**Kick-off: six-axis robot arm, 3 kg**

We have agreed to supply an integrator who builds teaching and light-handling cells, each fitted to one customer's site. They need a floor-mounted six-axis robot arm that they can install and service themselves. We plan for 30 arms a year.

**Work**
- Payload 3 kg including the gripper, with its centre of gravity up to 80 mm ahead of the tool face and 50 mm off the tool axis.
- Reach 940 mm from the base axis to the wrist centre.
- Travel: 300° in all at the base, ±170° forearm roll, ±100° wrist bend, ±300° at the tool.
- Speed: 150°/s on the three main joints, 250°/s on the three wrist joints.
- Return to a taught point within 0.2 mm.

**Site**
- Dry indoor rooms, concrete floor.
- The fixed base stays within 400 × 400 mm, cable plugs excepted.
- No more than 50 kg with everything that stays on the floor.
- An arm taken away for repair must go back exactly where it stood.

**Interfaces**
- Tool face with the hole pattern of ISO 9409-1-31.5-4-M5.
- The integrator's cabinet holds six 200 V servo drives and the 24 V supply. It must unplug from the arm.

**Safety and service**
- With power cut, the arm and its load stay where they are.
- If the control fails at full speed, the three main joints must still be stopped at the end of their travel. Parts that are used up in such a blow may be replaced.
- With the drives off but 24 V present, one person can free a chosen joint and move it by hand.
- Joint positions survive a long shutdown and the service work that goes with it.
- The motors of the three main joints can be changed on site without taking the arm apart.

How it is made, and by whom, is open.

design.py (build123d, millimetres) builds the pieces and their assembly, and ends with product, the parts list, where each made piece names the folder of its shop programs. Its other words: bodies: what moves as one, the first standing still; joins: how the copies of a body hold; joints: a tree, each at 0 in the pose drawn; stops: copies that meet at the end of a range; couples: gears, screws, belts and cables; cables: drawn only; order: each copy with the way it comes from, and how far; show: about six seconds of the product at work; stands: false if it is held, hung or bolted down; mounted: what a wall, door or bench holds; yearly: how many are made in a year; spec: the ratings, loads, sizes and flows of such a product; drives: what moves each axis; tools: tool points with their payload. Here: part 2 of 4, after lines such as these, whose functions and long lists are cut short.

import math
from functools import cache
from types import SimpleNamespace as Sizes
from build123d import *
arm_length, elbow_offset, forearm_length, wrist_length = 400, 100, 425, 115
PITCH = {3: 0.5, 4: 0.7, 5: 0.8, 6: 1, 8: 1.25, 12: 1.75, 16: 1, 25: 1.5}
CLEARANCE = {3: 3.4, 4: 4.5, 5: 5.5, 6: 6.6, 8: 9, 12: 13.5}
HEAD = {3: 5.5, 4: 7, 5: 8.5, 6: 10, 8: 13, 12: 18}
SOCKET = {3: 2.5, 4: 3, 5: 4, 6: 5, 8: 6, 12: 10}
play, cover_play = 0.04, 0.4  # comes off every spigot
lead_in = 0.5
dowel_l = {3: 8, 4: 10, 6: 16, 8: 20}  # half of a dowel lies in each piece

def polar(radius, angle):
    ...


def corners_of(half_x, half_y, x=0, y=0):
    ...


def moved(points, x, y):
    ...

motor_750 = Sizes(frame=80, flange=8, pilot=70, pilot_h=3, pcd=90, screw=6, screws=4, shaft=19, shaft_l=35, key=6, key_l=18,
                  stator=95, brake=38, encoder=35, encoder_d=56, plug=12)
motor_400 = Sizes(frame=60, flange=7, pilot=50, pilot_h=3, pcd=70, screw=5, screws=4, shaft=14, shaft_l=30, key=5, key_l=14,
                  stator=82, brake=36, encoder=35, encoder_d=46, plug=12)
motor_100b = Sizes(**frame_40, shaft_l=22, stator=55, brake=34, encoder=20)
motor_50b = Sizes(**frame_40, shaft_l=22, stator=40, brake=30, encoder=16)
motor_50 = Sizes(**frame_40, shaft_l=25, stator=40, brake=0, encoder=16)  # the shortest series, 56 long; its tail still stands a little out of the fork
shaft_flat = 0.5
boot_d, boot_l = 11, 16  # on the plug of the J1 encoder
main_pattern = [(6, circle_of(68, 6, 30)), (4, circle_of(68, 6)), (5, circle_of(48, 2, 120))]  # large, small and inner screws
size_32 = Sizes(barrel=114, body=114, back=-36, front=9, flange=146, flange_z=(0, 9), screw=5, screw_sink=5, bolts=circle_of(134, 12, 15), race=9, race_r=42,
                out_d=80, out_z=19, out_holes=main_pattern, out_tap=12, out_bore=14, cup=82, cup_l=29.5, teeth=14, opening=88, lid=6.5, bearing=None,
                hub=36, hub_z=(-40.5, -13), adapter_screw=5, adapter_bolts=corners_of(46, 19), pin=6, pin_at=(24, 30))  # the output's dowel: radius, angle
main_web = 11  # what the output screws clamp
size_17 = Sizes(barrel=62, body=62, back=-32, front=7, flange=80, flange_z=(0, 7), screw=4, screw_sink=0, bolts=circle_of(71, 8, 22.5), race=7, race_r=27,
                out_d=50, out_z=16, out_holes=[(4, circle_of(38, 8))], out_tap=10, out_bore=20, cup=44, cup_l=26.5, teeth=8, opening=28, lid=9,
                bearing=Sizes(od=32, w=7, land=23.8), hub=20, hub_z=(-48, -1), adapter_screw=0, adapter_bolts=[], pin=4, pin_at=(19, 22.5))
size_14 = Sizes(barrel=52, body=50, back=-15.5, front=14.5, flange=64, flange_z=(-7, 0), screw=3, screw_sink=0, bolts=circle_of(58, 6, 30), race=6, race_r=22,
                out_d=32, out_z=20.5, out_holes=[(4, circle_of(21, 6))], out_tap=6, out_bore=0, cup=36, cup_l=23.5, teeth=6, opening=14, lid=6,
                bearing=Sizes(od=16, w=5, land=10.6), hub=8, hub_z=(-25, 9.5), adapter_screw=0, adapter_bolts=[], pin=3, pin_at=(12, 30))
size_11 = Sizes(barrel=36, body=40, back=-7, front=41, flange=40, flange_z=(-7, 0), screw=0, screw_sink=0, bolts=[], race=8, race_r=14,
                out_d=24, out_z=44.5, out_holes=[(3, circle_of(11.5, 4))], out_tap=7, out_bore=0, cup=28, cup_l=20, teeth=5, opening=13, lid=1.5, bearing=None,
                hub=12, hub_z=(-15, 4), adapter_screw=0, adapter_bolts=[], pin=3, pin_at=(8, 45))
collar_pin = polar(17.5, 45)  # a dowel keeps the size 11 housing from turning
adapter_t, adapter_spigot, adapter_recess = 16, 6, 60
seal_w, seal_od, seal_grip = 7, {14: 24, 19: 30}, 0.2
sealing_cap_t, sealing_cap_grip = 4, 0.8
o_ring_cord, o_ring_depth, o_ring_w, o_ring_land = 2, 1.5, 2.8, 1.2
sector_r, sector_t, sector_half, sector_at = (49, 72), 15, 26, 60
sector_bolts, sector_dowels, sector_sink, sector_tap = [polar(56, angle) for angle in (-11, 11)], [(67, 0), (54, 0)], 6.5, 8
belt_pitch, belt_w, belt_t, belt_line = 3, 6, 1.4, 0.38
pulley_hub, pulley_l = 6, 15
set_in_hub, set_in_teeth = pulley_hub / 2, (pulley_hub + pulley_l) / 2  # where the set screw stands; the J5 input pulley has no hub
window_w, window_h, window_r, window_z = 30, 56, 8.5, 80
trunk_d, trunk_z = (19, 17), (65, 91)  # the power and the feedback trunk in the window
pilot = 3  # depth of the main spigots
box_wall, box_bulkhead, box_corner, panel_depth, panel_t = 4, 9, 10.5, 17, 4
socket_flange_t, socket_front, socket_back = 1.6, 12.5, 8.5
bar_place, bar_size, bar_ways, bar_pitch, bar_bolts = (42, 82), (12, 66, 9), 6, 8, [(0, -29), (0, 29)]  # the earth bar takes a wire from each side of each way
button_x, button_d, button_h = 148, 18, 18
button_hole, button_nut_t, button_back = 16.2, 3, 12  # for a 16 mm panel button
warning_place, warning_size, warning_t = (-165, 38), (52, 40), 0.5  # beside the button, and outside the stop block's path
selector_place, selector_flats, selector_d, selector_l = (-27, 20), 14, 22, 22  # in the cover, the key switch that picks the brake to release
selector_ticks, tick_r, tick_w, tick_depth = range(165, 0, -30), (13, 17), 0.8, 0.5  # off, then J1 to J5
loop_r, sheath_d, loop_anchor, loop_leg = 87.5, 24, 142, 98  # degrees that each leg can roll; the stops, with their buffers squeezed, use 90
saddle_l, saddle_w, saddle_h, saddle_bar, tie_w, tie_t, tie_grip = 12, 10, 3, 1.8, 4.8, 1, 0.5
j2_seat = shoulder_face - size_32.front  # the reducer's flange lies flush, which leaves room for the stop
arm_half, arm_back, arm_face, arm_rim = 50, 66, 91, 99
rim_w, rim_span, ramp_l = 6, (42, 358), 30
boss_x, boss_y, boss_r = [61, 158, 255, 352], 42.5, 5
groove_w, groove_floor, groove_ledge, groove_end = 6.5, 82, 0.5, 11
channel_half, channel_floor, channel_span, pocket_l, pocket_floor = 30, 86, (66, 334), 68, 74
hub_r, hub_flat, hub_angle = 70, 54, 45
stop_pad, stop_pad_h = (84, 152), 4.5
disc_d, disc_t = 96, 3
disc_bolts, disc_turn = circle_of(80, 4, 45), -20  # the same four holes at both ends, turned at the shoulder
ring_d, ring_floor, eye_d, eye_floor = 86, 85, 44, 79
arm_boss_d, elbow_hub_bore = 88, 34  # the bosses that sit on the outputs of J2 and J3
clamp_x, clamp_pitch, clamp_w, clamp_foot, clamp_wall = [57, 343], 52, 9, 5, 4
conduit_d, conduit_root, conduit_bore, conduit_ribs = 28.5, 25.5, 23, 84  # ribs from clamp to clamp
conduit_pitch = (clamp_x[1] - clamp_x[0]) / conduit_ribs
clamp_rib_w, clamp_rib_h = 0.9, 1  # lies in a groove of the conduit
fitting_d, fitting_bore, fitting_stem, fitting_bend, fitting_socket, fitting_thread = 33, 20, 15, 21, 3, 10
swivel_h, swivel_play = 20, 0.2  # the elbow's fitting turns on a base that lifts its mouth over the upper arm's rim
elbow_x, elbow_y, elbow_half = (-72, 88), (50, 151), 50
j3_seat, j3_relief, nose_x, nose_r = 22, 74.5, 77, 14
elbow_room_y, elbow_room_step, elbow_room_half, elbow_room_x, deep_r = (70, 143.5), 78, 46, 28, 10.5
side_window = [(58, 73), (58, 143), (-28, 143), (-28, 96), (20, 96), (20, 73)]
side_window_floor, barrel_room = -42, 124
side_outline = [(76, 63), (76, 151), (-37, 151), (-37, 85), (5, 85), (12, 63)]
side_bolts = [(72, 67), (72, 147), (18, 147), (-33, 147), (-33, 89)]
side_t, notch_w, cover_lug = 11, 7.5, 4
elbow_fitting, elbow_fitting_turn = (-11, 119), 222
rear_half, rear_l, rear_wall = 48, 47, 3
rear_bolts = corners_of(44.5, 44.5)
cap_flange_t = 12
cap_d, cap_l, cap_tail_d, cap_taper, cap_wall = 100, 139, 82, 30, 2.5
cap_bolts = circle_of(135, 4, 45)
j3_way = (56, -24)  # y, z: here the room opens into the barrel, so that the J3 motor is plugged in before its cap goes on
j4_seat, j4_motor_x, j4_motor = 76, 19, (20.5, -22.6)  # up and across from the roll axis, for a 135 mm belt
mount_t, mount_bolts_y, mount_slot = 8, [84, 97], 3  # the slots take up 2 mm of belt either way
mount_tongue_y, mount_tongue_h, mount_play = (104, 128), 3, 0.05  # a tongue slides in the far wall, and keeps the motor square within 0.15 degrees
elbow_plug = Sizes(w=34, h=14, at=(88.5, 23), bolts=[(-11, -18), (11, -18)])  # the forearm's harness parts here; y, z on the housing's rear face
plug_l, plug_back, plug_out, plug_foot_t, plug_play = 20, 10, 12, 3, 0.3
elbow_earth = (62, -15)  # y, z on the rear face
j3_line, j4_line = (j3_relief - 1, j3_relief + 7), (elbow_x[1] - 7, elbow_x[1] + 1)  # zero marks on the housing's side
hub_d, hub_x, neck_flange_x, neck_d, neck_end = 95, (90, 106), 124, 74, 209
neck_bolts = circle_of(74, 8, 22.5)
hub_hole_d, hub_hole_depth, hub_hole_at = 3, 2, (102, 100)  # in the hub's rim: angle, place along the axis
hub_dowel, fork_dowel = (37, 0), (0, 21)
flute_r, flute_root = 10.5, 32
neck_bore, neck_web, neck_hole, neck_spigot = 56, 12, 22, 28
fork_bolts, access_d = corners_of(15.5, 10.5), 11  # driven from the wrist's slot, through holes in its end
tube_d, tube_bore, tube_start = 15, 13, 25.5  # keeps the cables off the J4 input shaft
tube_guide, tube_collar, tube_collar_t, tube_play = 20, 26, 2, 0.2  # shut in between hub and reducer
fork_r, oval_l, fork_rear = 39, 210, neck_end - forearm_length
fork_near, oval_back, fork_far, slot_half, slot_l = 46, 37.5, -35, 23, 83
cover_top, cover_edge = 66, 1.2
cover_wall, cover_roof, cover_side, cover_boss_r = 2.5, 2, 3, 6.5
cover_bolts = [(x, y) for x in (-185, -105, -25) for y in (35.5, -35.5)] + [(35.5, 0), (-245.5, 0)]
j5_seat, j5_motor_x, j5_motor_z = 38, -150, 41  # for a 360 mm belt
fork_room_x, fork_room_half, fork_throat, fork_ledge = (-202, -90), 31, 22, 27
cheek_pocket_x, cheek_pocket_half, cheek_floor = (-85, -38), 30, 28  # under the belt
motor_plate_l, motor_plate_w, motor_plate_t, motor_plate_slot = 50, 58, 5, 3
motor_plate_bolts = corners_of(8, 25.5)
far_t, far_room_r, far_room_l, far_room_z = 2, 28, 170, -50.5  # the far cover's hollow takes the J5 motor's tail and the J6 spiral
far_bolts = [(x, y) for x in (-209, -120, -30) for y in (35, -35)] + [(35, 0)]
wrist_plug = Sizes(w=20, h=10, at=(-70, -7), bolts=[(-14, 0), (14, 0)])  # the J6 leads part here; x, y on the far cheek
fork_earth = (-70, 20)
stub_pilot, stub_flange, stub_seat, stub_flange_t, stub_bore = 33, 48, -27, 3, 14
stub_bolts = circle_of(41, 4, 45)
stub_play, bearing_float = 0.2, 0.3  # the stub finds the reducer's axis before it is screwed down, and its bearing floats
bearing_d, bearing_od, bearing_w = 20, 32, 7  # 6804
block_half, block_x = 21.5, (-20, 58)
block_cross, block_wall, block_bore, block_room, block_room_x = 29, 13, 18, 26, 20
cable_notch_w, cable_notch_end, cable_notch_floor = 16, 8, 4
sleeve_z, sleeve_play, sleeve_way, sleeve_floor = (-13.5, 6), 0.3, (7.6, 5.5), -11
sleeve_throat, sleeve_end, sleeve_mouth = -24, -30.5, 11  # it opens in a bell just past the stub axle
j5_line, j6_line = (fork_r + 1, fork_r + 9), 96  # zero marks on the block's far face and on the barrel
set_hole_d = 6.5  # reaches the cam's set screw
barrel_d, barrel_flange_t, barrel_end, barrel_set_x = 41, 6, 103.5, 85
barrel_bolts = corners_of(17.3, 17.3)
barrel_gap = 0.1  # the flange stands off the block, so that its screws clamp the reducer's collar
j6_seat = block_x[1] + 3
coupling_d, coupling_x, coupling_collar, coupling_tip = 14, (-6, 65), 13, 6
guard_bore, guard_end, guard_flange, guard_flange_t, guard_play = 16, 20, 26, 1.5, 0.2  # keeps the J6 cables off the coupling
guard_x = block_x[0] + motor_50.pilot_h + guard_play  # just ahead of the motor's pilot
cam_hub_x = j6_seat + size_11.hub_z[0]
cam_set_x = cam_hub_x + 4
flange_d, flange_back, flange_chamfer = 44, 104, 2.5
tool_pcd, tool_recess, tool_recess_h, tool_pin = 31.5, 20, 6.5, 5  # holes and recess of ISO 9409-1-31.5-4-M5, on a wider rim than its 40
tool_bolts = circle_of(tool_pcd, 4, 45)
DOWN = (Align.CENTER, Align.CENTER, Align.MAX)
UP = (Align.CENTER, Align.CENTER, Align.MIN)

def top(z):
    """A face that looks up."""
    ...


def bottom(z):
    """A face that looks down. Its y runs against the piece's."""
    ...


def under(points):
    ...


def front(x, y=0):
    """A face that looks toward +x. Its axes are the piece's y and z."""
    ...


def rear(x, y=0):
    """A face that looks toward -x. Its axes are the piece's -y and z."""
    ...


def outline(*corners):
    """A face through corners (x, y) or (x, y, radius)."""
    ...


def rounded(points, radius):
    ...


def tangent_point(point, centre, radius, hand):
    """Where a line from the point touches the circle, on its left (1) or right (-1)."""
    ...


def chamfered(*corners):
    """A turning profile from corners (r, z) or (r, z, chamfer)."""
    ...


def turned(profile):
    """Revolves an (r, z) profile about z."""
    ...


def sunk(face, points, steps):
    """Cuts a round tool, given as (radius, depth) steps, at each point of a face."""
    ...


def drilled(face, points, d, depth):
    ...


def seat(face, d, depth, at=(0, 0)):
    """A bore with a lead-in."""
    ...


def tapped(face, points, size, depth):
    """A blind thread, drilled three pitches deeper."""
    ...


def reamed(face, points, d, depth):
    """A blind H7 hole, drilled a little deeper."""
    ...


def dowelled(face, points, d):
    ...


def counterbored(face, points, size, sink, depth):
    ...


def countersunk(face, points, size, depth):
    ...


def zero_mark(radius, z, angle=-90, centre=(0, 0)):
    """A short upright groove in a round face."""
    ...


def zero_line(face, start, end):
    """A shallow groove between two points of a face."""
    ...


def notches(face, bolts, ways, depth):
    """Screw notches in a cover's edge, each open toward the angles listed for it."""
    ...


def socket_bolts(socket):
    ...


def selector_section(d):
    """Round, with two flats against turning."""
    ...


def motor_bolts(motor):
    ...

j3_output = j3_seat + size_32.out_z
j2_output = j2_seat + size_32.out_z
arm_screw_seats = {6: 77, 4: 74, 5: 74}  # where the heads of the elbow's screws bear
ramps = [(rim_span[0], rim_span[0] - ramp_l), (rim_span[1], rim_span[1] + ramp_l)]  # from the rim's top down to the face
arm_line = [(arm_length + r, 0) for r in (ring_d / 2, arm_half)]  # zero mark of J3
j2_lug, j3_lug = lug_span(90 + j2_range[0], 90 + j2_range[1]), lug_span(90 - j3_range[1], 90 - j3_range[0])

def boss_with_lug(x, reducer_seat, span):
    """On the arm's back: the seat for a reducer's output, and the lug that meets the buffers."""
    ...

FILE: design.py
def make_upper_arm():
    inner = arm_half - rim_w
    with BuildPart() as hub:
        with BuildSketch(top(arm_back)) as skirt:
            Circle(hub_r)
            Rectangle(2 * hub_r, 2 * arm_half, align=(Align.MIN, Align.CENTER))
            fillet([v for v in skirt.vertices() if 0 < v.X < hub_r], 11)
        extrude(amount=arm_face - arm_back)
        with BuildSketch(top(arm_face)):
            SlotCenterPoint((2 * hub_r, 0), (0, 0), 2 * hub_flat)
        extrude(amount=arm_back - arm_face, taper=-hub_angle, mode=Mode.INTERSECT)
    with BuildPart() as arm:
        with BuildSketch(top(arm_back)):
            SlotCenterPoint((arm_length / 2, 0), (0, 0), 2 * arm_half)
        extrude(amount=arm_face - arm_back)
        add(hub.part)
        # rims with the cover's screw bosses, running out in ramps
        rim = [(ramps[1][1], arm_half), (ramps[0][1], arm_half), (ramps[0][1], inner)]
        for x in boss_x[:-1]:
            rim += [(x - 10, inner, 3.2), (x - 3, boss_y - boss_r, boss_r), (x + 3, boss_y - boss_r, boss_r), (x + 10, inner, 3.2)]
        rim += [(boss_x[-1] - 10, inner, 3.2), (boss_x[-1] - 3, boss_y - boss_r, boss_r), (ramps[1][1], boss_y - boss_r)]
        with BuildSketch(top(arm_face)):
            add(outline(*rim))
            mirror(about=Plane.XZ)
        extrude(amount=arm_rim - arm_face)
        with BuildSketch(top(arm_back)):
            add(outline((stop_pad[0] - 8, -arm_half + 1), (stop_pad[0] - 8, -arm_half), (stop_pad[0], -arm_half, 11), (stop_pad[0] + stop_pad_h, -arm_half - stop_pad_h, 2),
                        (stop_pad[1] - stop_pad_h, -arm_half - stop_pad_h, 2), (stop_pad[1], -arm_half, 11), (stop_pad[1] + 8, -arm_half), (stop_pad[1] + 8, -arm_half + 1)))
        extrude(amount=arm_rim - arm_back)
        with BuildSketch(Plane.XZ):
            for high, low in ramps:
                add(outline((high, arm_rim), (low, arm_face), (low, arm_rim)))
        extrude(amount=arm_half, both=True, mode=Mode.SUBTRACT)
        # grooves beside the ribs, the conduit's channel and its two deep ends
        with BuildSketch(top(groove_floor)):
            for start, end in zip(boss_x, boss_x[1:]):
                with Locations([((start + end) / 2, hand * (inner - groove_ledge - groove_w / 2)) for hand in (1, -1)]):
                    SlotOverall(end - start - 2 * groove_end, groove_w)
        extrude(amount=arm_face - groove_floor, mode=Mode.SUBTRACT)
        with BuildSketch(top(channel_floor)):
            with Locations((arm_length / 2, 0)):
                RectangleRounded(channel_span[1] - channel_span[0], 2 * channel_half, 6.5)
        extrude(amount=arm_face - channel_floor, mode=Mode.SUBTRACT)
        with BuildSketch(top(pocket_floor)):
            with Locations((channel_span[0] + pocket_l / 2, 0), (channel_span[1] - pocket_l / 2, 0)):
                RectangleRounded(pocket_l, 2 * channel_half, 6.5)
        extrude(amount=channel_floor - pocket_floor, mode=Mode.SUBTRACT)
        tapped(top(arm_rim), [(x, hand * boss_y) for x in boss_x for hand in (1, -1)], 3, 7)
        tapped(top(arm_face), [(x, hand * clamp_pitch / 2) for x in clamp_x for hand in (1, -1)], 4, 9)
        # shoulder end
        drilled(top(arm_rim), [(0, 0)], disc_d + 0.6, arm_rim - arm_face + disc_t)
        boss_with_lug(0, j2_seat, j2_lug)
        disc_seat = top(arm_face - disc_t).rotated((0, 0, disc_turn))
        for size, points in main_pattern:
            counterbored(disc_seat, points, size, arm_face - disc_t - j2_output - main_web, arm_face - disc_t - j2_output)
        tapped(disc_seat, disc_bolts, 3, 7)
        dowelled(bottom(j2_output), under([polar(size_32.pin_at[0], size_32.pin_at[1] + disc_turn)]), size_32.pin)
        zero_mark(hub_r, arm_back)
        # elbow end
        boss_with_lug(arm_length, j3_seat, j3_lug)
        drilled(bottom(j3_output), [(arm_length, 0)], elbow_hub_bore, arm_back - j3_output)
        drilled(top(arm_rim), [(arm_length, 0)], ring_d, arm_rim - ring_floor)
        drilled(top(ring_floor), [(arm_length, 0)], eye_d, ring_floor - eye_floor)
        for size, points in main_pattern:
            counterbored(top(ring_floor), moved(points, arm_length, 0), size, ring_floor - arm_screw_seats[size], ring_floor - j3_output)
        tapped(top(ring_floor), moved(disc_bolts, arm_length, 0), 3, 7)
        dowelled(bottom(j3_output), under(moved([polar(*size_32.pin_at)], arm_length, 0)), size_32.pin)
        zero_line(top(arm_face), *arm_line)
    return arm.part


def make_shoulder_disc():
    with BuildPart() as disc:
        Cylinder(disc_d / 2, disc_t, align=UP)
        countersunk(top(disc_t), disc_bolts, 3, disc_t)
    return disc.part


def make_conduit_clamp():
    """A saddle: x across the arm, y up from its face."""
    grip, foot = conduit_d / 2, clamp_pitch / 2 + 6
    wall, crown, rib = grip + clamp_wall, conduit_d, grip - clamp_rib_h
    side = [(grip, crown, grip), (grip, 0), (foot, 0), (foot, clamp_foot, 1), (wall, clamp_foot, 3.2), (wall, crown + clamp_wall, 4)]
    with BuildPart() as clamp:
        with BuildSketch():
            add(outline(*side, *[(-c[0], *c[1:]) for c in reversed(side)]))
        extrude(amount=clamp_w / 2, both=True)
        with BuildSketch():
            Rectangle(conduit_d, crown, align=(Align.CENTER, Align.MIN))
            add(outline((rib, 0), (rib, crown - clamp_rib_h, rib), (-rib, crown - clamp_rib_h, rib), (-rib, 0)), mode=Mode.SUBTRACT)
        extrude(amount=clamp_rib_w / 2, both=True)
        drilled(Plane.XZ, [(-clamp_pitch / 2, 0), (clamp_pitch / 2, 0)], CLEARANCE[4], clamp_foot)
    return clamp.part


# ================================================================ elbow
barrel_r = size_32.flange / 2
elbow_lines = [[(0, y) for y in j3_line], [(x, elbow_offset) for x in j4_line]]
elbow_plug_taps = [(-elbow_plug.at[0] - up, elbow_plug.at[1] + across) for across, up in elbow_plug.bolts]


def make_elbow_housing():
    (x0, x1), (y0, y1) = elbow_x, elbow_y
    with BuildPart() as housing:
        with BuildSketch(top(-elbow_half)):
            add(outline((x0, y0), tangent_point((x0, y0), (0, 0), barrel_r, -1), tangent_point((x1, y0), (0, 0), barrel_r, 1), (x1, y0), (x1, y1, 4), (x0, y1)))
            Circle(barrel_r)
        extrude(amount=2 * elbow_half)
        # the barrel and its web stand back for the J3 reducer and the upper arm's hub
        with BuildSketch(top(j3_seat)):
            Circle(j3_relief)
            with Locations((0, y0)):
                Rectangle(4 * x1, 4 * y0, align=(Align.CENTER, Align.MAX))
        extrude(amount=elbow_half - j3_seat, mode=Mode.SUBTRACT)
        with BuildSketch(front(nose_x)):
            with Locations((y1, 0)):
                Rectangle(y1 - y0, 2 * elbow_half, align=(Align.MAX, Align.CENTER))
            add(outline((y1, -elbow_half, nose_r), (y1, elbow_half, nose_r), (y0, elbow_half, nose_r), (y0, -elbow_half)), mode=Mode.SUBTRACT)
        extrude(amount=x1 - nose_x, mode=Mode.SUBTRACT)
        # J3
        seat(top(j3_seat), size_32.barrel, j3_seat + elbow_half)
        seat(bottom(-elbow_half), barrel_room, elbow_half + j3_seat - 18)
        tapped(top(j3_seat), size_32.bolts, 5, 13)
        tapped(bottom(-elbow_half), cap_bolts, 4, 10)
        # room for the J4 motor, its belt and the harness
        with BuildSketch(front(x0)):
            (low, high), half = elbow_room_y, elbow_room_half
            walls = [(j3_way[0], -half), (high, -half), (high, half), (elbow_room_step, half), (elbow_room_step, 4), (low, -12)]
            add(outline(*[(y, z, deep_r) for y, z in walls], (low, j3_way[1], 2), (*j3_way, deep_r)))
        extrude(amount=elbow_room_x - x0, mode=Mode.SUBTRACT)
        with BuildSketch(top(side_window_floor)):
            add(rounded(side_window, deep_r))
        extrude(amount=elbow_half - side_window_floor, mode=Mode.SUBTRACT)
        with BuildSketch(bottom(-elbow_half)):
            with Locations(under([(j4_motor_x + mount_t / 2, y) for y in mount_bolts_y])):
                SlotCenterToCenter(mount_slot, CLEARANCE[4], rotation=90)
            with Locations(under([(j4_motor_x + mount_t / 2, sum(mount_tongue_y) / 2)])):
                SlotOverall(mount_tongue_y[1] - mount_tongue_y[0] + mount_slot, CLEARANCE[4], rotation=90)
        extrude(amount=elbow_room_half - elbow_half - 1, mode=Mode.SUBTRACT)
        # J4
        drilled(front(x1, elbow_offset), [(0, 0)], size_17.flange + 2, x1 - j4_seat)
        seat(front(j4_seat, elbow_offset), size_17.barrel, -size_17.back + 4)
        tapped(front(j4_seat, elbow_offset), size_17.bolts, 4, 11)
        tapped(top(elbow_half), side_bolts, 3, 8)
        tapped(rear(x0, elbow_offset), rear_bolts, 3, 8)
        tapped(rear(x0), elbow_plug_taps, 3, 7)
        tapped(rear(x0), [(-elbow_earth[0], elbow_earth[1])], 4, 7)
        for line in elbow_lines:
            zero_line(top(elbow_half), *line)
    return housing.part


def side_cover_outline():
    return outline(*[(x, y, 6 if k == 4 else 2) for k, (x, y) in enumerate(side_outline)])


def make_elbow_side_cover():
    with BuildPart() as cover:
        with BuildSketch():
            add(side_cover_outline())
        extrude(amount=side_t)
        chamfer(cover.edges().group_by(Axis.Z)[-1], cover_edge)
        with BuildSketch():
            add(rounded([(64, 76), (64, 139), (14, 139), (14, 90), (20, 76)], 6.5))
        extrude(amount=side_t - 3, mode=Mode.SUBTRACT)
        notches(top(side_t), side_bolts, [(-90, 0), (0, 90), (90,), (90, 180), (180, -90)], side_t - cover_lug)
        drilled(top(cover_lug), side_bolts, CLEARANCE[3], cover_lug)
        drilled(top(side_t), [elbow_fitting], 25, side_t)  # M25 x 1.5
    return cover.part


def rear_cover_outline():
    return rounded(corners_of(rear_half, rear_half), 2)


def make_elbow_rear_cover():
    inner, cut = rear_half - rear_wall, 13
    quarter = [(inner, inner - cut), (inner - cut, inner)]
    with BuildPart() as cover:
        with BuildSketch():
            add(rear_cover_outline())
        extrude(amount=rear_l)
        chamfer(cover.edges().group_by(Axis.Z)[-1], cover_edge)
        with BuildSketch():
            add(rounded(quarter + [(-x, y) for x, y in quarter[::-1]] + [(-x, -y) for x, y in quarter] + [(x, -y) for x, y in quarter[::-1]], deep_r))
        extrude(amount=rear_l - rear_wall, mode=Mode.SUBTRACT)
        with BuildSketch(top(cover_lug)):
            for x, y in rear_bolts:
                with Locations((x * 1.15, y * 1.15)):
                    RectangleRounded(20.5, 20.5, 4.2)
        extrude(amount=rear_l - cover_lug, mode=Mode.SUBTRACT)
        drilled(top(cover_lug), rear_bolts, CLEARANCE[3], cover_lug)
    return cover.part


cap_profile = chamfered(
    (barrel_room / 2 - cap_wall, -pilot), ((barrel_room - cover_play) / 2, -pilot, lead_in), ((barrel_room - cover_play) / 2, 0), (barrel_r, 0), (barrel_r, cap_flange_t, 1),
    (cap_d / 2, cap_flange_t), (cap_d / 2, cap_l - cap_taper), (cap_tail_d / 2, cap_l, 1), (0, cap_l), (0, cap_l - cap_wall),
    (cap_tail_d / 2 - cap_wall, cap_l - cap_wall), (cap_d / 2 - cap_wall, cap_l - cap_taper),
    (cap_d / 2 - cap_wall, cap_flange_t - cap_wall), (barrel_room / 2 - cap_wall, cap_flange_t - cap_wall))


def make_elbow_far_cap():
    with BuildPart() as cap:
        turned(cap_profile)
        counterbored(top(cap_flange_t), cap_bolts, 4, cap_flange_t - 8, cap_flange_t)
    return cap.part


def make_j4_motor_mount():
    """x up from the roll axis, y across it."""
    wall, low, high = -elbow_room_half, mount_bolts_y[0] - elbow_offset - 5, elbow_room_y[1] - elbow_offset - 1 - mount_slot / 2
    with BuildPart() as mount:
        with BuildSketch():
            add(outline((low, wall + 1), (low + 2, wall), (high - 11, wall), (high, wall + 11, 2), (high, -2, 2), (12, -2, 2), (0, -14, 6), (low, -30, 2)))
        extrude(amount=mount_t)
        seat(bottom(0), motor_100b.pilot, mount_t, under([j4_motor])[0])
        drilled(top(mount_t), moved(motor_bolts(motor_100b), *j4_motor), 4, mount_t)
        with BuildSketch(Plane.XZ.offset(-wall)):
            with Locations((sum(mount_tongue_y) / 2 - elbow_offset, mount_t / 2)):
                SlotOverall(mount_tongue_y[1] - mount_tongue_y[0], CLEARANCE[4] - mount_play)
        extrude(amount=mount_tongue_h)
        tapped(Plane.XZ.offset(-wall), [(y - elbow_offset, mount_t / 2) for y in mount_bolts_y], 4, 8)
    return mount.part


j4_output = j4_seat + size_17.out_z
hub_face, collar_seat = hub_x[1] + 2.5, j4_output + tube_collar_t + tube_play
hub_profile = chamfered(
    (size_17.out_d / 2, hub_x[0], lead_in), (hub_d / 2, hub_x[0], lead_in), (hub_d / 2, hub_x[1], lead_in), ((neck_bore - play) / 2, hub_x[1]),
    ((neck_bore - play) / 2, hub_face, lead_in), (tube_guide / 2, hub_face, lead_in), (tube_guide / 2, collar_seat, lead_in), (tube_collar / 2, collar_seat),
    (tube_collar / 2, j4_output), (size_17.out_d / 2, j4_output))
hub_hole = Plane((*polar(hub_d / 2, hub_hole_at[0]), hub_hole_at[1]), z_dir=(*polar(1, hub_hole_at[0]), 0))


def make_roll_hub():
    with BuildPart() as hub:
        turned(hub_profile)
        drilled(top(hub_face), size_17.out_holes[0][1], CLEARANCE[4], hub_face - j4_output)
        drilled(top(hub_x[1]), neck_bolts, 5, hub_x[1] - hub_x[0])
        dowelled(bottom(j4_output), under([polar(*size_17.pin_at)]), size_17.pin)
        dowelled(top(hub_x[1]), [hub_dowel], 4)
        radius = hub_hole_d / 2
        sunk(hub_hole, [(0, 0)], [(radius, 0), (radius, hub_hole_depth), (0, hub_hole_depth + 0.6 * radius)])
    return hub.part


guide_r, collar_r, guide_start = (tube_guide - tube_play / 2) / 2, (tube_collar - tube_play) / 2, j4_output - 12
tube_profile = chamfered(
    (tube_bore / 2, tube_start, 0.3), (tube_d / 2, tube_start, 0.3), (tube_d / 2, guide_start), (guide_r, guide_start, lead_in), (guide_r, j4_output), (collar_r, j4_output, 0.3),
    (collar_r, j4_output + tube_collar_t, 0.3), (guide_r, j4_output + tube_collar_t), (guide_r, hub_face, lead_in), (tube_bore / 2, hub_face, 1))


def make_cable_tube():
    with BuildPart() as tube:
        turned(tube_profile)
    return tube.part


neck_profile = chamfered(
    (neck_bore / 2, hub_x[1], lead_in), (hub_d / 2, hub_x[1], lead_in), (hub_d / 2, neck_flange_x, lead_in), (neck_d / 2, neck_flange_x), (neck_d / 2, neck_end),
    ((neck_spigot - play) / 2, neck_end), ((neck_spigot - play) / 2, neck_end + 2.5, lead_in), (neck_hole / 2, neck_end + 2.5, lead_in),
    (neck_hole / 2, neck_end - neck_web, lead_in), (neck_bore / 2, neck_end - neck_web))


def make_neck():
    with BuildPart() as neck:
        turned(neck_profile)
        with Locations(top(neck_flange_x)), PolarLocations(flute_root + flute_r, len(neck_bolts), 22.5):
            Cylinder(flute_r, neck_end - neck_flange_x, align=UP, mode=Mode.SUBTRACT)
        drilled(top(neck_flange_x), neck_bolts, CLEARANCE[5], neck_flange_x - hub_x[1])
        drilled(top(neck_end), fork_bolts, 6, neck_web)
        dowelled(bottom(hub_x[1]), under([hub_dowel]), 4)
        dowelled(top(neck_end), [fork_dowel], 4)
        zero_line(Plane((0, hub_d / 2, 0), (0, 0, 1), (0, 1, 0)), (hub_x[1], 0), (neck_flange_x, 0))
    return neck.part


# ================================================================ forearm
def fork_outline():
    return outline((fork_r, -fork_r, fork_r), (fork_r, fork_r, fork_r), (fork_rear, fork_r), (fork_rear, -fork_r))


def oval():
    with BuildSketch(mode=Mode.PRIVATE) as section:
        SlotCenterPoint((-oval_l / 2, 0), (0, 0), 2 * fork_r)
    return section.face()


wrist_plug_taps = [(wrist_plug.at[0], wrist_plug.at[1] + across) for across, _ in wrist_plug.bolts]


def make_fork():
    room_l, room_x = fork_room_x[1] - fork_room_x[0], sum(fork_room_x) / 2
    with BuildPart() as fork:
        with BuildSketch(top(fork_far)):
            add(fork_outline())
        extrude(amount=oval_back - fork_far)
        with BuildSketch(top(oval_back)):
            add(oval())
        extrude(amount=fork_near - oval_back)
        # slot for the wrist and the tail of its motor
        with BuildSketch(Plane.XZ):
            add(outline((2 * fork_r, -slot_half), (2 * fork_r, slot_half), (-slot_l, slot_half, 6.5), (-slot_l, -slot_half, 6.5)))
        extrude(amount=fork_r, both=True, mode=Mode.SUBTRACT)
        # room for the J5 motor, with the seat of its plate
        with BuildSketch(top(fork_far)):
            with Locations((room_x, 0)):
                RectangleRounded(room_l, 2 * fork_room_half, deep_r)
        extrude(amount=fork_ledge - fork_far, mode=Mode.SUBTRACT)
        with BuildSketch(top(fork_ledge)):
            with Locations((room_x, 0)):
                RectangleRounded(room_l, 2 * fork_throat, deep_r)
        extrude(amount=fork_near - fork_ledge, mode=Mode.SUBTRACT)
        with BuildSketch(top(j5_motor_z)):
            with Locations((j5_motor_x, 0)):
                RectangleRounded(motor_plate_l + 2 * motor_plate_slot, motor_plate_w + 1, 5.5)
        extrude(amount=fork_near - j5_motor_z, mode=Mode.SUBTRACT)
        tapped(top(j5_motor_z), moved(motor_plate_bolts, j5_motor_x, 0), 3, 9)
        # near cheek: a pocket and the J5 reducer
        with BuildSketch(top(cheek_floor)):
            add(rounded(corners_of((cheek_pocket_x[1] - cheek_pocket_x[0]) / 2, cheek_pocket_half, sum(cheek_pocket_x) / 2), deep_r))
        extrude(amount=fork_near - cheek_floor, mode=Mode.SUBTRACT)
        drilled(top(fork_near), [(0, 0)], size_14.flange + 0.6, fork_near - j5_seat)
        seat(top(j5_seat), size_14.barrel, j5_seat - slot_half)
        tapped(top(j5_seat), size_14.bolts, 3, 8)
        tapped(top(fork_near), cover_bolts[:-1], 3, 7)
        drilled(top(fork_near), cover_bolts[-1:], 3, fork_near - oval_back)
        # far cheek: the stub axle, the J6 connector and the earth point
        drilled(bottom(fork_far), [(0, 0)], stub_flange + 1, stub_seat - fork_far)
        seat(bottom(stub_seat), stub_pilot, -slot_half - stub_seat)
        drilled(bottom(stub_seat), stub_bolts, 3, -slot_half - stub_seat)
        tapped(bottom(fork_far), far_bolts, 3, 6)
        tapped(bottom(fork_far), under(wrist_plug_taps), 3, 7)
        tapped(bottom(fork_far), under([fork_earth]), 4, 7)
        zero_line(front(fork_r), (0, fork_far), (0, -slot_half))
        # root
        seat(rear(fork_rear), neck_spigot, pilot)
        drilled(rear(fork_rear), [(0, 0)], neck_hole, fork_room_x[0] - fork_rear + 1)
        drilled(rear(fork_rear), fork_bolts, CLEARANCE[6], fork_room_x[0] - fork_rear + 1)
        dowelled(rear(fork_rear), [fork_dowel], 4)
        drilled(front(-slot_l), fork_bolts, access_d, -slot_l - fork_room_x[1] + 1)
    return fork.part


def make_belt_cover():
    height = cover_top - fork_near
    with BuildPart() as cover:
        with BuildSketch():
            add(oval())
        extrude(amount=height)
        chamfer(cover.edges().group_by(Axis.Z)[-1], cover_edge)
        with BuildSketch() as hollow:
            SlotCenterPoint((-oval_l / 2, 0), (0, 0), 2 * (fork_r - cover_side))
            with Locations(cover_bolts):
                Circle(cover_boss_r, mode=Mode.SUBTRACT)
            fillet([v for v in hollow.vertices() if abs(v.Y) > 1 and any(math.dist((v.X, v.Y), bolt) < cover_boss_r + 1 for bolt in cover_bolts)], 4.2)
        extrude(amount=height - cover_roof, mode=Mode.SUBTRACT)
        notches(top(height), cover_bolts, [(90,), (-90,)] * 3 + [(0,), (180,)], height - cover_lug)
        drilled(top(cover_lug), cover_bolts, CLEARANCE[3], cover_lug)
    return cover.part

def make_far_cover():
    with BuildPart() as cover:
        with BuildSketch(top(fork_far)):
            add(fork_outline())
        extrude(amount=-far_t)
        for wall, mode in ((cover_wall, Mode.ADD), (0, Mode.SUBTRACT)):
            with BuildSketch(top(fork_far)):
                SlotCenterPoint((-far_room_l / 2, 0), (0, 0), 2 * (far_room_r + wall))
            extrude(amount=far_room_z - wall - fork_far, mode=mode)
        drilled(top(fork_far), far_bolts, CLEARANCE[3], far_t)
    return cover.part


def make_j5_motor_plate():
    with BuildPart() as plate:
        with BuildSketch():
            RectangleRounded(motor_plate_l, motor_plate_w, 5.5)
            with Locations(motor_plate_bolts):
                SlotCenterToCenter(motor_plate_slot, CLEARANCE[3], mode=Mode.SUBTRACT)
        extrude(amount=motor_plate_t)
        seat(bottom(0), motor_50b.pilot, motor_plate_t)
        drilled(top(motor_plate_t), motor_bolts(motor_50b), 4, motor_plate_t)
    return plate.part


stub_back = stub_seat - stub_flange_t
stub_profile = chamfered(
    (stub_bore / 2, stub_back, 1), (stub_flange / 2, stub_back, 0.3), (stub_flange / 2, stub_seat), ((stub_pilot - stub_play) / 2, stub_seat),
    ((stub_pilot - stub_play) / 2, -slot_half, lead_in), (11.5, -slot_half), (11.5, -block_half), (bearing_d / 2, -block_half),
    (bearing_d / 2, bearing_w - block_half, lead_in), (stub_bore / 2, bearing_w - block_half, 1))


def make_stub_axle():
    with BuildPart() as stub:
        turned(stub_profile)
        drilled(top(stub_seat), stub_bolts, CLEARANCE[3], stub_flange_t)
    return stub.part


# ================================================================ wrist
j5_output = j5_seat - size_14.out_z


def make_wrist_block():
    x0, x1 = block_x
    with BuildPart() as block:
        with BuildSketch(front(x0)):
            RectangleRounded(2 * block_half, 2 * block_half, 1)
        extrude(amount=x1 - x0)
        # J5: the reducer's output on one side, the bearing on the other
        seat(top(block_half), size_14.out_d, block_half - j5_output)
        seat(bottom(-block_half), bearing_od, bearing_w + bearing_float)
        drilled(bottom(-block_half), [(0, 0)], block_cross, block_half + block_wall)
        drilled(top(j5_output), size_14.out_holes[0][1], CLEARANCE[4], j5_output - block_wall)
        drilled(top(j5_output), under([polar(*size_14.pin_at)]), size_14.pin, j5_output - block_wall)
        zero_line(bottom(-block_half), (j5_line[0], 0), (j5_line[1], 0))
        # J6: the motor behind, the reducer's collar in front
        seat(rear(x0), motor_50.pilot, guard_x - x0)
        drilled(rear(x0), [(0, 0)], guard_flange, guard_x + guard_flange_t - x0)
        drilled(rear(x0), [(0, 0)], block_bore, -x0)
        tapped(rear(x0), under(motor_bolts(motor_50)), 4, 7)
        seat(front(x1), size_11.flange, x1 - j6_seat - size_11.back)
        dowelled(front(j6_seat + size_11.back), [collar_pin], size_11.pin)
        drilled(front(x1), [(0, 0)], block_room, x1 - block_room_x)
        drilled(front(x1), [(0, 0)], block_bore, x1)
        tapped(front(x1), barrel_bolts, 3, 8)
        drilled(Plane.XZ.offset(block_half), [(cam_set_x, 0)], set_hole_d, block_half)
        # notch for the motor's cables
        with BuildSketch(Plane.XZ.offset(block_half)):
            with Locations((x0, 0)):
                SlotOverall(2 * (cable_notch_end - x0), cable_notch_w)
        extrude(amount=cable_notch_floor - block_half, mode=Mode.SUBTRACT)
    return block.part


coupling_set_x = coupling_x[0] + 6
coupling_profile = chamfered(
    (motor_50.shaft / 2, coupling_x[0], 0.3), (coupling_d / 2, coupling_x[0], lead_in), (coupling_d / 2, cam_hub_x, lead_in),
    ((coupling_tip - play) / 2, cam_hub_x), ((coupling_tip - play) / 2, coupling_x[1], lead_in),
    (0, coupling_x[1]), (0, coupling_x[0] + coupling_collar), (motor_50.shaft / 2, coupling_x[0] + coupling_collar))


def make_j6_coupling():
    with BuildPart() as coupling:
        turned(coupling_profile)
        drilled(front(coupling_d / 2), [(0, coupling_set_x)], 3, coupling_d / 2)
        with Locations((coupling_tip / 2 - shaft_flat, 0, coupling_x[1])):
            Box(2, coupling_tip, coupling_x[1] - cam_hub_x - 1, align=(Align.MIN, Align.CENTER, Align.MAX), mode=Mode.SUBTRACT)
    return coupling.part


guard_r = (block_bore - guard_play) / 2
guard_profile = chamfered(
    (guard_bore / 2, guard_x, lead_in), ((guard_flange - guard_play) / 2, guard_x, 0.3), ((guard_flange - guard_play) / 2, guard_x + guard_flange_t),
    (guard_r, guard_x + guard_flange_t), (guard_r, guard_end, 0.3), (guard_bore / 2, guard_end, 0.3))


def make_coupling_guard():
    with BuildPart() as guard:
        turned(guard_profile)
    return guard.part


def make_cable_sleeve():
    """Takes the J6 leads side by side through the stub axle, so that they turn with the wrist and rub on nothing."""
    head, tail, (low, high), (wide, narrow) = block_cross / 2 - sleeve_play, stub_bore / 2 - sleeve_play, sleeve_z, sleeve_way
    with BuildPart() as sleeve:
        turned(chamfered((0, sleeve_throat), (narrow / 2 + 0.25, sleeve_throat), (sleeve_mouth / 2, sleeve_end), (tail, sleeve_end, 0.3), (tail, low), (head, low), (head, high, lead_in), (0, high)))
        drilled(front(head), [(0, 0)], 2 * guard_r + sleeve_play, 2 * head)
        with BuildSketch(top(sleeve_end)):
            RectangleRounded(wide, narrow, 1.5)
        extrude(amount=-sleeve_end, mode=Mode.SUBTRACT)
        # the way out to the block's notch, over a round edge
        with BuildSketch(Plane.YZ):
            add(outline((0, 2 * low), (-narrow / 2, 2 * low), (-narrow / 2, sleeve_floor, 6), (-2 * head, sleeve_floor), (-2 * head, high), (0, high)))
        extrude(amount=wide / 2, both=True, mode=Mode.SUBTRACT)
    return sleeve.part


def barrel_profile(flange_r):
    start, step = block_x[1] + barrel_gap, block_x[1] + barrel_flange_t
    return chamfered((size_11.flange / 2, start, 0.3), (flange_r, start), (flange_r, step), (barrel_d / 2, step),
                     (barrel_d / 2, barrel_end, lead_in), (size_11.barrel / 2, barrel_end, 0.3), (size_11.barrel / 2, j6_seat, 0.3), (size_11.flange / 2, j6_seat))


def make_wrist_barrel():
    with BuildPart() as barrel:
        turned(barrel_profile(1.5 * block_half))
        with BuildSketch():
            RectangleRounded(2 * block_half, 2 * block_half, 1)
        extrude(amount=wrist_length, mode=Mode.INTERSECT)
        drilled(top(block_x[1] + barrel_flange_t), barrel_bolts, CLEARANCE[3], barrel_flange_t)
        drilled(front(barrel_d / 2), [(0, barrel_set_x)], 3, barrel_d / 2)
        zero_line(front(barrel_d / 2), (0, j6_line), (0, barrel_end))
    return barrel.part


j6_output, recess_floor = j6_seat + size_11.out_z, wrist_length - tool_recess_h
flange_profile = chamfered(
    (size_11.out_d / 2, flange_back, 0.3), (flange_d / 2, flange_back, lead_in), (flange_d / 2, wrist_length, flange_chamfer), (tool_recess / 2, wrist_length, lead_in),
    (tool_recess / 2, recess_floor), (0, recess_floor), (0, j6_output), (size_11.out_d / 2, j6_output))


def make_tool_flange():
    with BuildPart() as flange:
        turned(flange_profile)
        drilled(top(wrist_length), tool_bolts, 5, wrist_length - flange_back)
        reamed(top(wrist_length), [(tool_pcd / 2, 0)], tool_pin, 6)
        countersunk(top(recess_floor), size_11.out_holes[0][1], 3, recess_floor - j6_output)
        drilled(top(recess_floor), [polar(*size_11.pin_at)], size_11.pin, recess_floor - j6_output)
        zero_line(front(flange_d / 2), (0, flange_back), (0, wrist_length - flange_chamfer))
    return flange.part


# ================================================================ bought parts
def ring(inside, outside, z0, z1):
    with BuildPart() as part:
        turned([(inside / 2, z0), (outside / 2, z0), (outside / 2, z1), (inside / 2, z1)])
    return part.part


def hex_socket(z, across, depth):
    with BuildSketch(top(z)) as socket:
        RegularPolygon(across / 2, 6, major_radius=False)
    extrude(socket.sketch, -depth, mode=Mode.SUBTRACT)


def screw(size, length, head, height, key, depth):
    with BuildPart() as part:
        turned([(0, -length), (size / 2 - 0.6 * PITCH[size], -length), (size / 2, 0.6 * PITCH[size] - length), *head, (0, height)])
        hex_socket(height, key, depth)
    return part.part


@cache
def cap_screw(size, length):
    r = HEAD[size] / 2
    return screw(size, length, [(size / 2, 0), (r, 0), (r, 0.9 * size), (r - 0.09 * size, size)], size, SOCKET[size], 0.55 * size)


def make_button_screw():
    return screw(3, 6, [(1.5, 0), (2.85, 0), (2.85, 0.3), (2.3, 1.1), (1.4, 1.65)], 1.65, 2, 1.1)


@cache
def countersunk_screw(size, length):
    return screw(size, length, [(size / 2, -0.62 * size), (1.12 * size, 0)], 0, SOCKET[size] - (size - 1) / 4, 0.4 * size)


@cache
def set_screw(length):
    return screw(3, length, [(1.5, 0)], 0, 1.5, 1.5)


@cache
def dowel(d):
    with BuildPart() as pin:
        turned(chamfered((0, 0), (d / 2, 0, d / 10), (d / 2, dowel_l[d], d / 10), (0, dowel_l[d])))
    return pin.part


@cache
def make_cable_tie():
    """As it lies round a saddle and the harness."""
    middle, r, low = (0, saddle_h + sheath_d / 2), (sheath_d - tie_grip) / 2, saddle_h - saddle_bar
    with BuildPart() as tie:
        with BuildSketch(Plane.XZ):
            for grow, mode in ((tie_t, Mode.ADD), (0, Mode.SUBTRACT)):
                foot = (saddle_l / 2 + grow, low - grow)
                touch = tangent_point(foot, middle, r + grow, -1)
                with BuildLine():
                    Polyline(touch, foot, (-foot[0], foot[1]), (-touch[0], touch[1]))
                    ThreePointArc((-touch[0], touch[1]), (0, middle[1] + r + grow), touch)
                make_face(mode=mode)
        extrude(amount=tie_w / 2, both=True)
        with Locations((saddle_l / 2 + 3.5, 0, low)):
            Box(4, tie_w + 3, 4, align=UP)
    return tie.part


def make_o_ring(unit):
    with BuildPart() as o_ring:
        Torus(unit.opening / 2 - o_ring_depth + o_ring_cord / 2, o_ring_cord / 2)
    return o_ring.part


def make_shaft_seal(motor):
    shaft, rim = motor.shaft / 2, (seal_od[motor.shaft] + seal_grip) / 2
    with BuildPart() as seal:
        turned([(rim, 0), (rim, seal_w), (shaft + 1, seal_w), (shaft - 0.15, 2), (shaft + 1.5, 1), (shaft + 2.2, seal_w - 1.5), (rim - 1.5, seal_w - 1.5), (rim - 1.5, 0)])
    return seal.part


@cache
def make_sealing_cap():
    """Shuts the hole through which the cam screw goes in."""
    r = (size_32.out_bore + sealing_cap_grip) / 2
    with BuildPart() as cap:
        turned(chamfered((0, 0), (0, -1.5), (r - 1.5, -1.5), (r - 1.5, -sealing_cap_t), (r, -sealing_cap_t, lead_in), (r, 0)))
    return cap.part


key_start = 14


def key_depth(motor):
    return 0.6 * motor.key


def make_key(motor):
    with BuildPart() as key:
        with BuildSketch(front(motor.shaft / 2 - key_depth(motor))):
            with Locations((0, key_start + motor.key_l / 2)):
                SlotOverall(motor.key_l, motor.key, rotation=90)
        extrude(amount=motor.key)
    return key.part


def motor_frame(motor, z0, z1):
    """The square case, with a channel at each screw."""
    half, corner = motor.frame / 2, motor.frame / 10
    with BuildSketch(top(z0)) as case:
        Rectangle(motor.frame, motor.frame)
        chamfer(case.vertices(), corner)
        for x, y in motor_bolts(motor):
            with Locations((math.copysign(half, x), math.copysign(half, y))):
                side = 2 * (half - abs(x) + HEAD[motor.screw] / 2 + 0.6)
                RectangleRounded(side, side, HEAD[motor.screw] / 2, mode=Mode.SUBTRACT)
    extrude(case.sketch, z1 - z0)


def motor_plug(motor, x, z, length):
    """A socket with its plug, on the +x side."""
    with Locations((x - 1, 0, z)):
        Box(motor.plug * 0.45 + 1, motor.frame * 0.3, length * 0.8, align=(Align.MIN, Align.CENTER, Align.CENTER))
    with Locations((x + motor.plug * 0.45, 0, z)):
        Box(motor.plug * 0.55, motor.frame * 0.36, length, align=(Align.MIN, Align.CENTER, Align.CENTER))


def magnets(motor):
    return motor.frame / 4, 8 - motor.stator, -motor.flange - 6


def power_plug(motor):
    """Middle and length of the power plug."""
    return motor.frame / 4 - motor.stator - motor.brake + 1, motor.frame / 2


def encoder_plug(motor):
    return 0.37 * motor.encoder - motor.stator - motor.brake - motor.encoder, 0.74 * motor.encoder


@cache
def stator(name):
    motor = MOTORS[name]
    r, z0, z1 = magnets(motor)
    with BuildPart() as case:
        with BuildSketch():
            RectangleRounded(motor.frame, motor.frame, motor.frame / 11)
        extrude(amount=-motor.flange)
        motor_frame(motor, -motor.stator, -motor.flange)
        turned(chamfered((0, 0), ((motor.pilot - play) / 2, 0), ((motor.pilot - play) / 2, motor.pilot_h, 0.3), (0, motor.pilot_h)))
        drilled(top(0), motor_bolts(motor), CLEARANCE[motor.screw], motor.flange)
        drilled(top(motor.pilot_h), [(0, 0)], motor.shaft + 0.1, motor.pilot_h + motor.stator)
        drilled(top(z1 + 0.1), [(0, 0)], 2 * r + 1, z1 - z0 + 0.2)
        if not motor.brake:
            motor_plug(motor, motor.frame / 2, *power_plug(motor))
    return case.part


@cache
def rotor(name):
    motor = MOTORS[name]
    (r, z0, z1), shaft, tail = magnets(motor), motor.shaft / 2, -motor.stator - motor.brake - 6
    with BuildPart() as part:
        turned(chamfered((0, tail), (shaft, tail), (shaft, z0), (r, z0), (r, z1), (shaft, z1), (shaft, motor.shaft_l, lead_in), (0, motor.shaft_l)))
        if motor.key:
            add(make_key(motor), mode=Mode.SUBTRACT)
            drilled(top(motor.shaft_l), [(0, 0)], 5, 13)
        else:
            flat(shaft, motor.pilot_h + 3, motor.shaft_l)
    return part.part


def flat(radius, z0, z1):
    with Locations((radius - shaft_flat, 0, z0)):
        Box(2, 2 * radius, z1 - z0, align=(Align.MIN, Align.CENTER, Align.MIN), mode=Mode.SUBTRACT)


@cache
def brake(name):
    motor = MOTORS[name]
    with BuildPart() as part:
        motor_frame(motor, -motor.stator - motor.brake, -motor.stator)
        drilled(top(-motor.stator), [(0, 0)], motor.shaft + 0.1, motor.brake)
        drilled(top(-motor.stator), [(0, 0)], 0.6 * motor.frame, 8)
        motor_plug(motor, motor.frame / 2, *power_plug(motor))
    return part.part


@cache
def encoder(name):
    motor = MOTORS[name]
    z, r = -motor.stator - motor.brake, motor.encoder_d / 2
    with BuildPart() as part:
        turned(chamfered((r - 3, z), (r, z), (r, z - motor.encoder, 1), (0, z - motor.encoder), (0, z - 8), (r - 3, z - 8)))
        motor_plug(motor, r, *encoder_plug(motor))
    return part.part


def make_plug_boot():
    with BuildPart() as boot:
        turned([(3, 0), (boot_d / 2, 0), (3.6, boot_l), (3, boot_l)])
    return boot.part


MOTORS = {"750 W": motor_750, "400 W": motor_400, "100 W braked": motor_100b, "50 W braked": motor_50b, "50 W": motor_50}
UNITS = {32: size_32, 17: size_17, 14: size_14, 11: size_11}
cup_wall = 0.8


def rollers(unit):
    """Radius, height and half diagonal of the crossed rollers."""
    return unit.race_r, unit.front - unit.race / 2, unit.race / 4


def pin_sink(unit):
    """How deep the dowel stands in the output. Under the tool flange it ends short of the recess."""
    return dowel_l[unit.pin] / 2 + (1.2 if unit is size_11 else 0)


def mesh(unit):
    start = unit.back + unit.lid + 0.5
    return start, start + unit.teeth


def bearing_places(unit):
    """Where the two bearings of an input begin."""
    return unit.back + unit.lid - unit.bearing.w, unit.hub_z[1] - unit.bearing.w


def on_sector(points):
    """Points of the stop sector, as they lie on the reducer's flange."""
    return [tuple(Vector(point).rotate(Axis.Z, sector_at))[:2] for point in points]


@cache
def circular_spline(size):
    unit = UNITS[size]
    (r, z, h), (m0, m1), (f0, f1) = rollers(unit), mesh(unit), unit.flange_z
    body, barrel, rim, room, lid = (unit.body - play) / 2, (unit.barrel - play) / 2, (unit.flange - play) / 2, unit.cup / 2 + 2, unit.back + unit.lid
    tail = [(body, unit.back, lead_in), (body, f0), (rim, f0)] if f0 > unit.back else [(rim, f0, 0.3)]
    nose = [(rim, f1), (barrel, f1), (barrel, unit.front, 0.3)] if f1 < unit.front else [(rim, f1, 0.3)]
    with BuildPart() as housing:
        turned(chamfered(*tail, *nose, (r + 0.25, unit.front), (r + 0.25, z + h - 0.25), (r + h, z), (r + 0.25, z - h + 0.25), (r + 0.25, unit.front - unit.race),
                         (room, unit.front - unit.race), (room, m1), (unit.cup / 2 + 0.05, m1), (unit.cup / 2 + 0.05, lid),
                         (unit.opening / 2, lid), (unit.opening / 2, unit.back, 0.3)))
        if unit.bearing:
            drilled(top(lid), [(0, 0)], unit.bearing.od, unit.bearing.w)
        if unit.screw_sink:
            counterbored(top(f1), unit.bolts, unit.screw, unit.screw_sink, f1 - f0)
        elif unit.screw:
            drilled(top(f1), unit.bolts, CLEARANCE[unit.screw], f1 - f0)
        else:
            drilled(bottom(unit.back), under([collar_pin]), unit.pin, dowel_l[unit.pin] / 2)
        if unit is size_32:
            drilled(bottom(unit.back), under(unit.adapter_bolts), unit.adapter_screw, 13)
            drilled(top(f1), on_sector(sector_bolts), 6, sector_tap)
            drilled(top(f1), on_sector(sector_dowels), 6, dowel_l[6] / 2)
    return housing.part


@cache
def input_bearing(size, outer):
    """One ring of a sealed ball bearing."""
    unit = UNITS[size]
    inside, outside = (unit.bearing.land + 0.4, unit.bearing.od) if outer else (unit.hub, unit.bearing.land)
    return ring(inside, outside, 0, unit.bearing.w)


@cache
def output_bearing(size):
    r, z, h = rollers(UNITS[size])
    with BuildPart() as bearing:
        turned([(r - h + 0.05, z), (r, z - h + 0.05), (r + h - 0.05, z), (r, z + h - 0.05)])
    return bearing.part


@cache
def flexspline(size):
    unit = UNITS[size]
    (r, z, h), cup, face, bore = rollers(unit), unit.cup / 2, (unit.out_d - play) / 2, unit.out_bore / 2
    low, boss, cup_floor = unit.front - unit.race + 0.5, 0.75 * cup, mesh(unit)[0] + unit.cup_l - 3
    inner_floor = cup_floor - cup_wall
    disc = [(boss, low)] if cup_floor < low else [(cup + 1, low), (cup + 1, cup_floor + 1), (boss, cup_floor + 1)]
    with BuildPart() as output:
        turned(chamfered((bore, unit.out_z), (face, unit.out_z, 0.3), (face, unit.front), (r - 0.25, unit.front), (r - 0.25, z + h - 0.25), (r - h, z),
                         (r - 0.25, z - h + 0.25), (r - 0.25, low), *disc, (boss, cup_floor), (cup, cup_floor), (cup, mesh(unit)[0]),
                         (cup - cup_wall, mesh(unit)[0]), (cup - cup_wall, inner_floor), (bore, inner_floor)))
        if unit.bearing:
            outer, start = unit.bearing.od / 2, bearing_places(unit)[1]
            turned([(outer, start), (outer + 2, start), (outer + 2, inner_floor), (unit.opening / 2, inner_floor), (unit.opening / 2, unit.hub_z[1]), (outer, unit.hub_z[1])])
        for screw_size, points in unit.out_holes:
            drilled(top(unit.out_z), points, screw_size, unit.out_tap)
        drilled(top(unit.out_z), [polar(*unit.pin_at)], unit.pin, pin_sink(unit))
    return output.part


def wave_generator(size, bore=0, keyed_for=None):
    unit = UNITS[size]
    (m0, m1), hub, cam = mesh(unit), unit.hub / 2, unit.cup / 2 - cup_wall - 0.05
    with BuildPart() as cam_and_hub:
        turned(chamfered((bore / 2, unit.hub_z[0]), (hub, unit.hub_z[0], 0.3), (hub, m0), (cam, m0), (cam, m1), (hub, m1), (hub, unit.hub_z[1]), (bore / 2, unit.hub_z[1])))
        if keyed_for:
            # a web that the cam screw draws onto the shaft's end
            tip = unit.back - adapter_t + keyed_for.shaft_l
            turned([(CLEARANCE[5] / 2, tip), (bore / 2, tip), (bore / 2, unit.hub_z[1]), (CLEARANCE[5] / 2, unit.hub_z[1])])
            with Locations((0, 0, unit.hub_z[0])):
                Box(bore / 2 + keyed_for.key - key_depth(keyed_for) + 0.3, keyed_for.key, tip - unit.hub_z[0], align=(Align.MIN, Align.CENTER, Align.MIN), mode=Mode.SUBTRACT)
        elif bore == coupling_tip:
            drilled(front(hub), [(0, cam_set_x - j6_seat)], 3, hub)
        else:
            # a collar between the bearings, and the pulley's flat
            add(ring(unit.hub, unit.hub + 2, unit.back + unit.lid, bearing_places(unit)[1]))
            flat(hub, unit.hub_z[0], unit.back - 1)
    return cam_and_hub.part


def pulley_r(teeth):
    return teeth * belt_pitch / (2 * math.pi) - belt_line


@cache
def pulley(teeth, bore, set_at=set_in_hub, flanged=True):
    r, hub = pulley_r(teeth), bore / 2 + 4
    foot = [(bore / 2, 0), (hub, 0), (hub, pulley_hub)] if set_at < pulley_hub else [(bore / 2, pulley_hub)]
    low, high = (pulley_hub + 1, pulley_l - 1) if flanged else (pulley_hub, pulley_l)
    flanges = [(r + 2.4, pulley_hub), (r + 2.4, low), (r, low), (r, high), (r + 2.4, high), (r + 2.4, pulley_l)]
    with BuildPart() as part:
        turned([*foot, *(flanges if flanged else [(r, low), (r, high)]), (bore / 2, pulley_l)])
        with Locations(top(low)), PolarLocations(r - 0.35, teeth):
            Cylinder(0.9, high - low, align=UP, mode=Mode.SUBTRACT)
        drilled(front(r + 1), [(0, set_at)], 3, r + 1)
    return part.part


def belt(teeth, other_teeth, span):
    """Round a pulley at the origin and one on +x."""
    a, b = pulley_r(teeth), pulley_r(other_teeth)
    lean = (a - b) / span
    with BuildPart() as part:
        with BuildSketch(top(pulley_hub + 1.5)):
            for grow, mode in ((belt_t, Mode.ADD), (0, Mode.SUBTRACT)):
                p, q = Vector(lean, math.sqrt(1 - lean**2)) * (a + grow), Vector(span, 0) + Vector(lean, math.sqrt(1 - lean**2)) * (b + grow)
                with BuildLine():
                    ThreePointArc(p, (-a - grow, 0), (p.X, -p.Y))
                    Line((p.X, -p.Y), (q.X, -q.Y))
                    ThreePointArc((q.X, -q.Y), (span + b + grow, 0), q)
                    Line(q, p)
                make_face(mode=mode)
        extrude(amount=belt_w)
    return part.part


conduit_span = (clamp_x[0] - 2.5 * conduit_pitch, clamp_x[1] + 2.5 * conduit_pitch)


def make_conduit():
    """The length that lies on the upper arm, along z."""
    crest, root = conduit_d / 2, conduit_root / 2
    groove = ((crest, 0.22), (root, 0.34), (root, 0.66), (crest, 0.78))
    skin = [(r, conduit_span[0] + conduit_pitch * (k + part)) for k in range(conduit_ribs + 5) for r, part in groove]
    with BuildPart() as conduit:
        turned([(conduit_bore / 2, conduit_span[0]), (crest, conduit_span[0]), *skin, (crest, conduit_span[1]), (conduit_bore / 2, conduit_span[1])])
    return conduit.part


def fitting_bow(foot):
    """The two collars, the bend and the mouth of a 90 degree fitting, on a foot that is given as a profile. Its mouth looks toward +x."""
    r, bore, mouth = fitting_d / 2, fitting_bore / 2, fitting_stem + fitting_bend
    with BuildPart() as fitting:
        turned([*foot, (r + 0.5, 0), (r + 0.5, 4), (r - 1, 4), (r - 1, 6), (r + 0.5, 6), (r + 0.5, 10), (r - 1, 10), (r - 1, fitting_stem), (bore, fitting_stem)])
        with BuildSketch(top(fitting_stem)):
            Circle(r - 1)
            Circle(bore, mode=Mode.SUBTRACT)
        revolve(axis=Axis((fitting_bend, 0, fitting_stem), (0, 1, 0)), revolution_arc=90)
        with BuildSketch(front(fitting_bend)):
            with Locations((0, mouth)):
                Circle(r - 0.5)
                Circle(conduit_d / 2 + 0.2, mode=Mode.SUBTRACT)
        extrude(amount=fitting_socket)
    return fitting.part


fitting_foot = [(fitting_bore / 2, -fitting_thread), (12.5, -fitting_thread), (12.5, 0)]  # M25 x 1.5
swivel_spigot = [(12, 0), (12, 4), (13, 4), (13, 7), (fitting_bore / 2, 7)]  # its bead holds the bow


def make_conduit_fitting():
    return fitting_bow(fitting_foot)


def make_swivel_bow():
    return fitting_bow([(fitting_bore / 2, 7 + swivel_play), (13 + swivel_play, 7 + swivel_play), (13 + swivel_play, 4 - swivel_play), (12 + swivel_play, 4 - swivel_play), (12 + swivel_play, 0)])


def make_swivel_base():
    r, face = fitting_d / 2, swivel_h - swivel_play
    with BuildPart() as base:
        turned(chamfered((*fitting_foot[0], 1.5), *fitting_foot[1:], (r + 0.5, 0), (r + 0.5, 4), (r - 1, 4), (r - 1, face), (12, face), *moved(swivel_spigot[1:], 0, swivel_h)))
        with PolarLocations(r + 1.5, 2, 35, 100):
            Box(4, 3, 4, align=UP)  # latch lugs
    return base.part


bush_grip, bush_lip = 0.5, 1.5


@cache
def bush(d, length, bore):
    """A rubber bush for a hole of that diameter."""
    r, lip = (d + bush_grip) / 2, d / 2 + bush_lip
    with BuildPart() as part:
        turned(chamfered((bore / 2, -length), (r, -length, lead_in), (r, 0), (lip, 0), (lip, bush_lip, lead_in), (bore / 2, bush_lip, lead_in)))
    return part.part


@cache
def blanking_plug(d):
    with BuildPart() as plug:
        turned(chamfered((0, -4), ((d + bush_grip) / 2, -4, lead_in), ((d + bush_grip) / 2, 0), (d / 2 + 0.8, 0), (d / 2 + 0.8, 1, lead_in), (0, 1)))
    return plug.part


def make_harness_grommet():
    """Lines the window round both trunks."""
    with BuildPart() as grommet:
        for grow, depth in ((bush_grip / 2, -box_bulkhead), (bush_lip, 2)):
            with BuildSketch(Location((0, window_z))):
                RectangleRounded(window_w + 2 * grow, window_h + 2 * grow, window_r + grow)
            extrude(amount=depth)
        for z, d in zip(trunk_z, trunk_d):
            drilled(top(2), [(0, z)], d, box_bulkhead + 2)
    return grommet.part


def make_socket(kind):
    """A flanged circular socket with a key in its mouth."""
    r, floor = kind.d / 2, 4
    with BuildPart() as socket:
        with BuildSketch():
            RectangleRounded(kind.flange, kind.flange, 3)
        extrude(amount=socket_flange_t)
        turned([(0, -socket_back), (r, -socket_back), (r, socket_front), (r - 2, socket_front), (r - 2, floor), (0, floor)])
        with Locations((0, r - 2.2, floor)):
            Box(2.5, 1.6, socket_front - floor - 1, align=UP)
        with Locations(top(floor)), Locations(*kind.pins):
            Cylinder(kind.pin / 2, 6, align=UP)
        drilled(top(socket_flange_t), socket_bolts(kind), 3.1, socket_flange_t)
    return socket.part


def bar_way(k):
    return bar_pitch * (k - (bar_ways - 1) / 2)


def make_earth_bar():
    wide, _, high = bar_size
    with BuildPart() as bar:
        Box(*bar_size, align=UP)
        with Locations(top(high)), GridLocations(wide / 2, bar_pitch, 2, bar_ways):
            Cylinder(2.5, 2, align=UP)
        drilled(front(wide / 2), [(bar_way(k), high / 2) for k in range(bar_ways)], 4, wide)
        drilled(top(high), bar_bolts, CLEARANCE[4], high)
    return bar.part


def make_button():
    with BuildPart() as button:
        turned(chamfered((0, -button_back), (6.5, -button_back), (6.5, -8), (8, -8), (8, 0), (button_d / 2 + 1.5, 0), (button_d / 2 + 1.5, 1.5), (button_d / 2, 1.5),
                         (button_d / 2, button_h, 0.8), (0, button_h)))
    return button.part


def make_brake_selector():
    """A key switch, with its key out."""
    with BuildPart() as switch:
        with BuildSketch():
            add(selector_section(16))
        extrude(amount=-selector_l)
        turned(chamfered((0, 0), (selector_d / 2, 0), (selector_d / 2, 4, 1), (0, 4)))
        with Locations(top(4)):
            Box(8, 2, 10, rotation=(0, 0, selector_ticks[0]), align=DOWN, mode=Mode.SUBTRACT)
    return switch.part


def harness_socket(pair, foot):
    """The fixed half of an in-line connector. Its mouth looks toward +z, and its foot lies on the given face."""
    with BuildPart() as socket:
        with Locations((0, 0, -plug_back)):
            Box(pair.w, pair.h, plug_l, align=UP)
        with BuildSketch(foot) as ears:
            with Locations((0, 0), *pair.bolts):
                Rectangle(8, 8)
            make_hull()
        extrude(ears.sketch, plug_foot_t)
        drilled(foot.offset(plug_foot_t), pair.bolts, CLEARANCE[3], plug_foot_t)
        with Locations((0, 0, plug_l - plug_back)):
            Box(pair.w - 3, pair.h - 3, 8, align=DOWN, mode=Mode.SUBTRACT)
            with Locations((pair.w / 4, pair.h / 2 - 1.5)):
                Box(2, 1.4, 8, align=DOWN, mode=Mode.SUBTRACT)
    return socket.part


def harness_plug(pair):
    """Its loose half, with a key."""
    with BuildPart() as plug:
        with Locations((0, 0, plug_l - plug_back)):
            Box(pair.w, pair.h, plug_out, align=UP)
            Box(pair.w - 3 - plug_play, pair.h - 3 - plug_play, 7.5, align=DOWN)
            with Locations((pair.w / 4, pair.h / 2 - 1.5)):
                Box(2 - plug_play, 1.4 - plug_play, 7.5, align=DOWN)
    return plug.part


def make_warning_plate():
    with BuildPart() as plate:
        with BuildSketch():
            RectangleRounded(*warning_size, 3)
        extrude(amount=warning_t)
    return plate.part


def make_button_nut():
    with BuildPart() as nut:
        with BuildSketch():
            RegularPolygon(9.5, 6, major_radius=False)
            Circle(8, mode=Mode.SUBTRACT)
        extrude(amount=button_nut_t)
    return nut.part
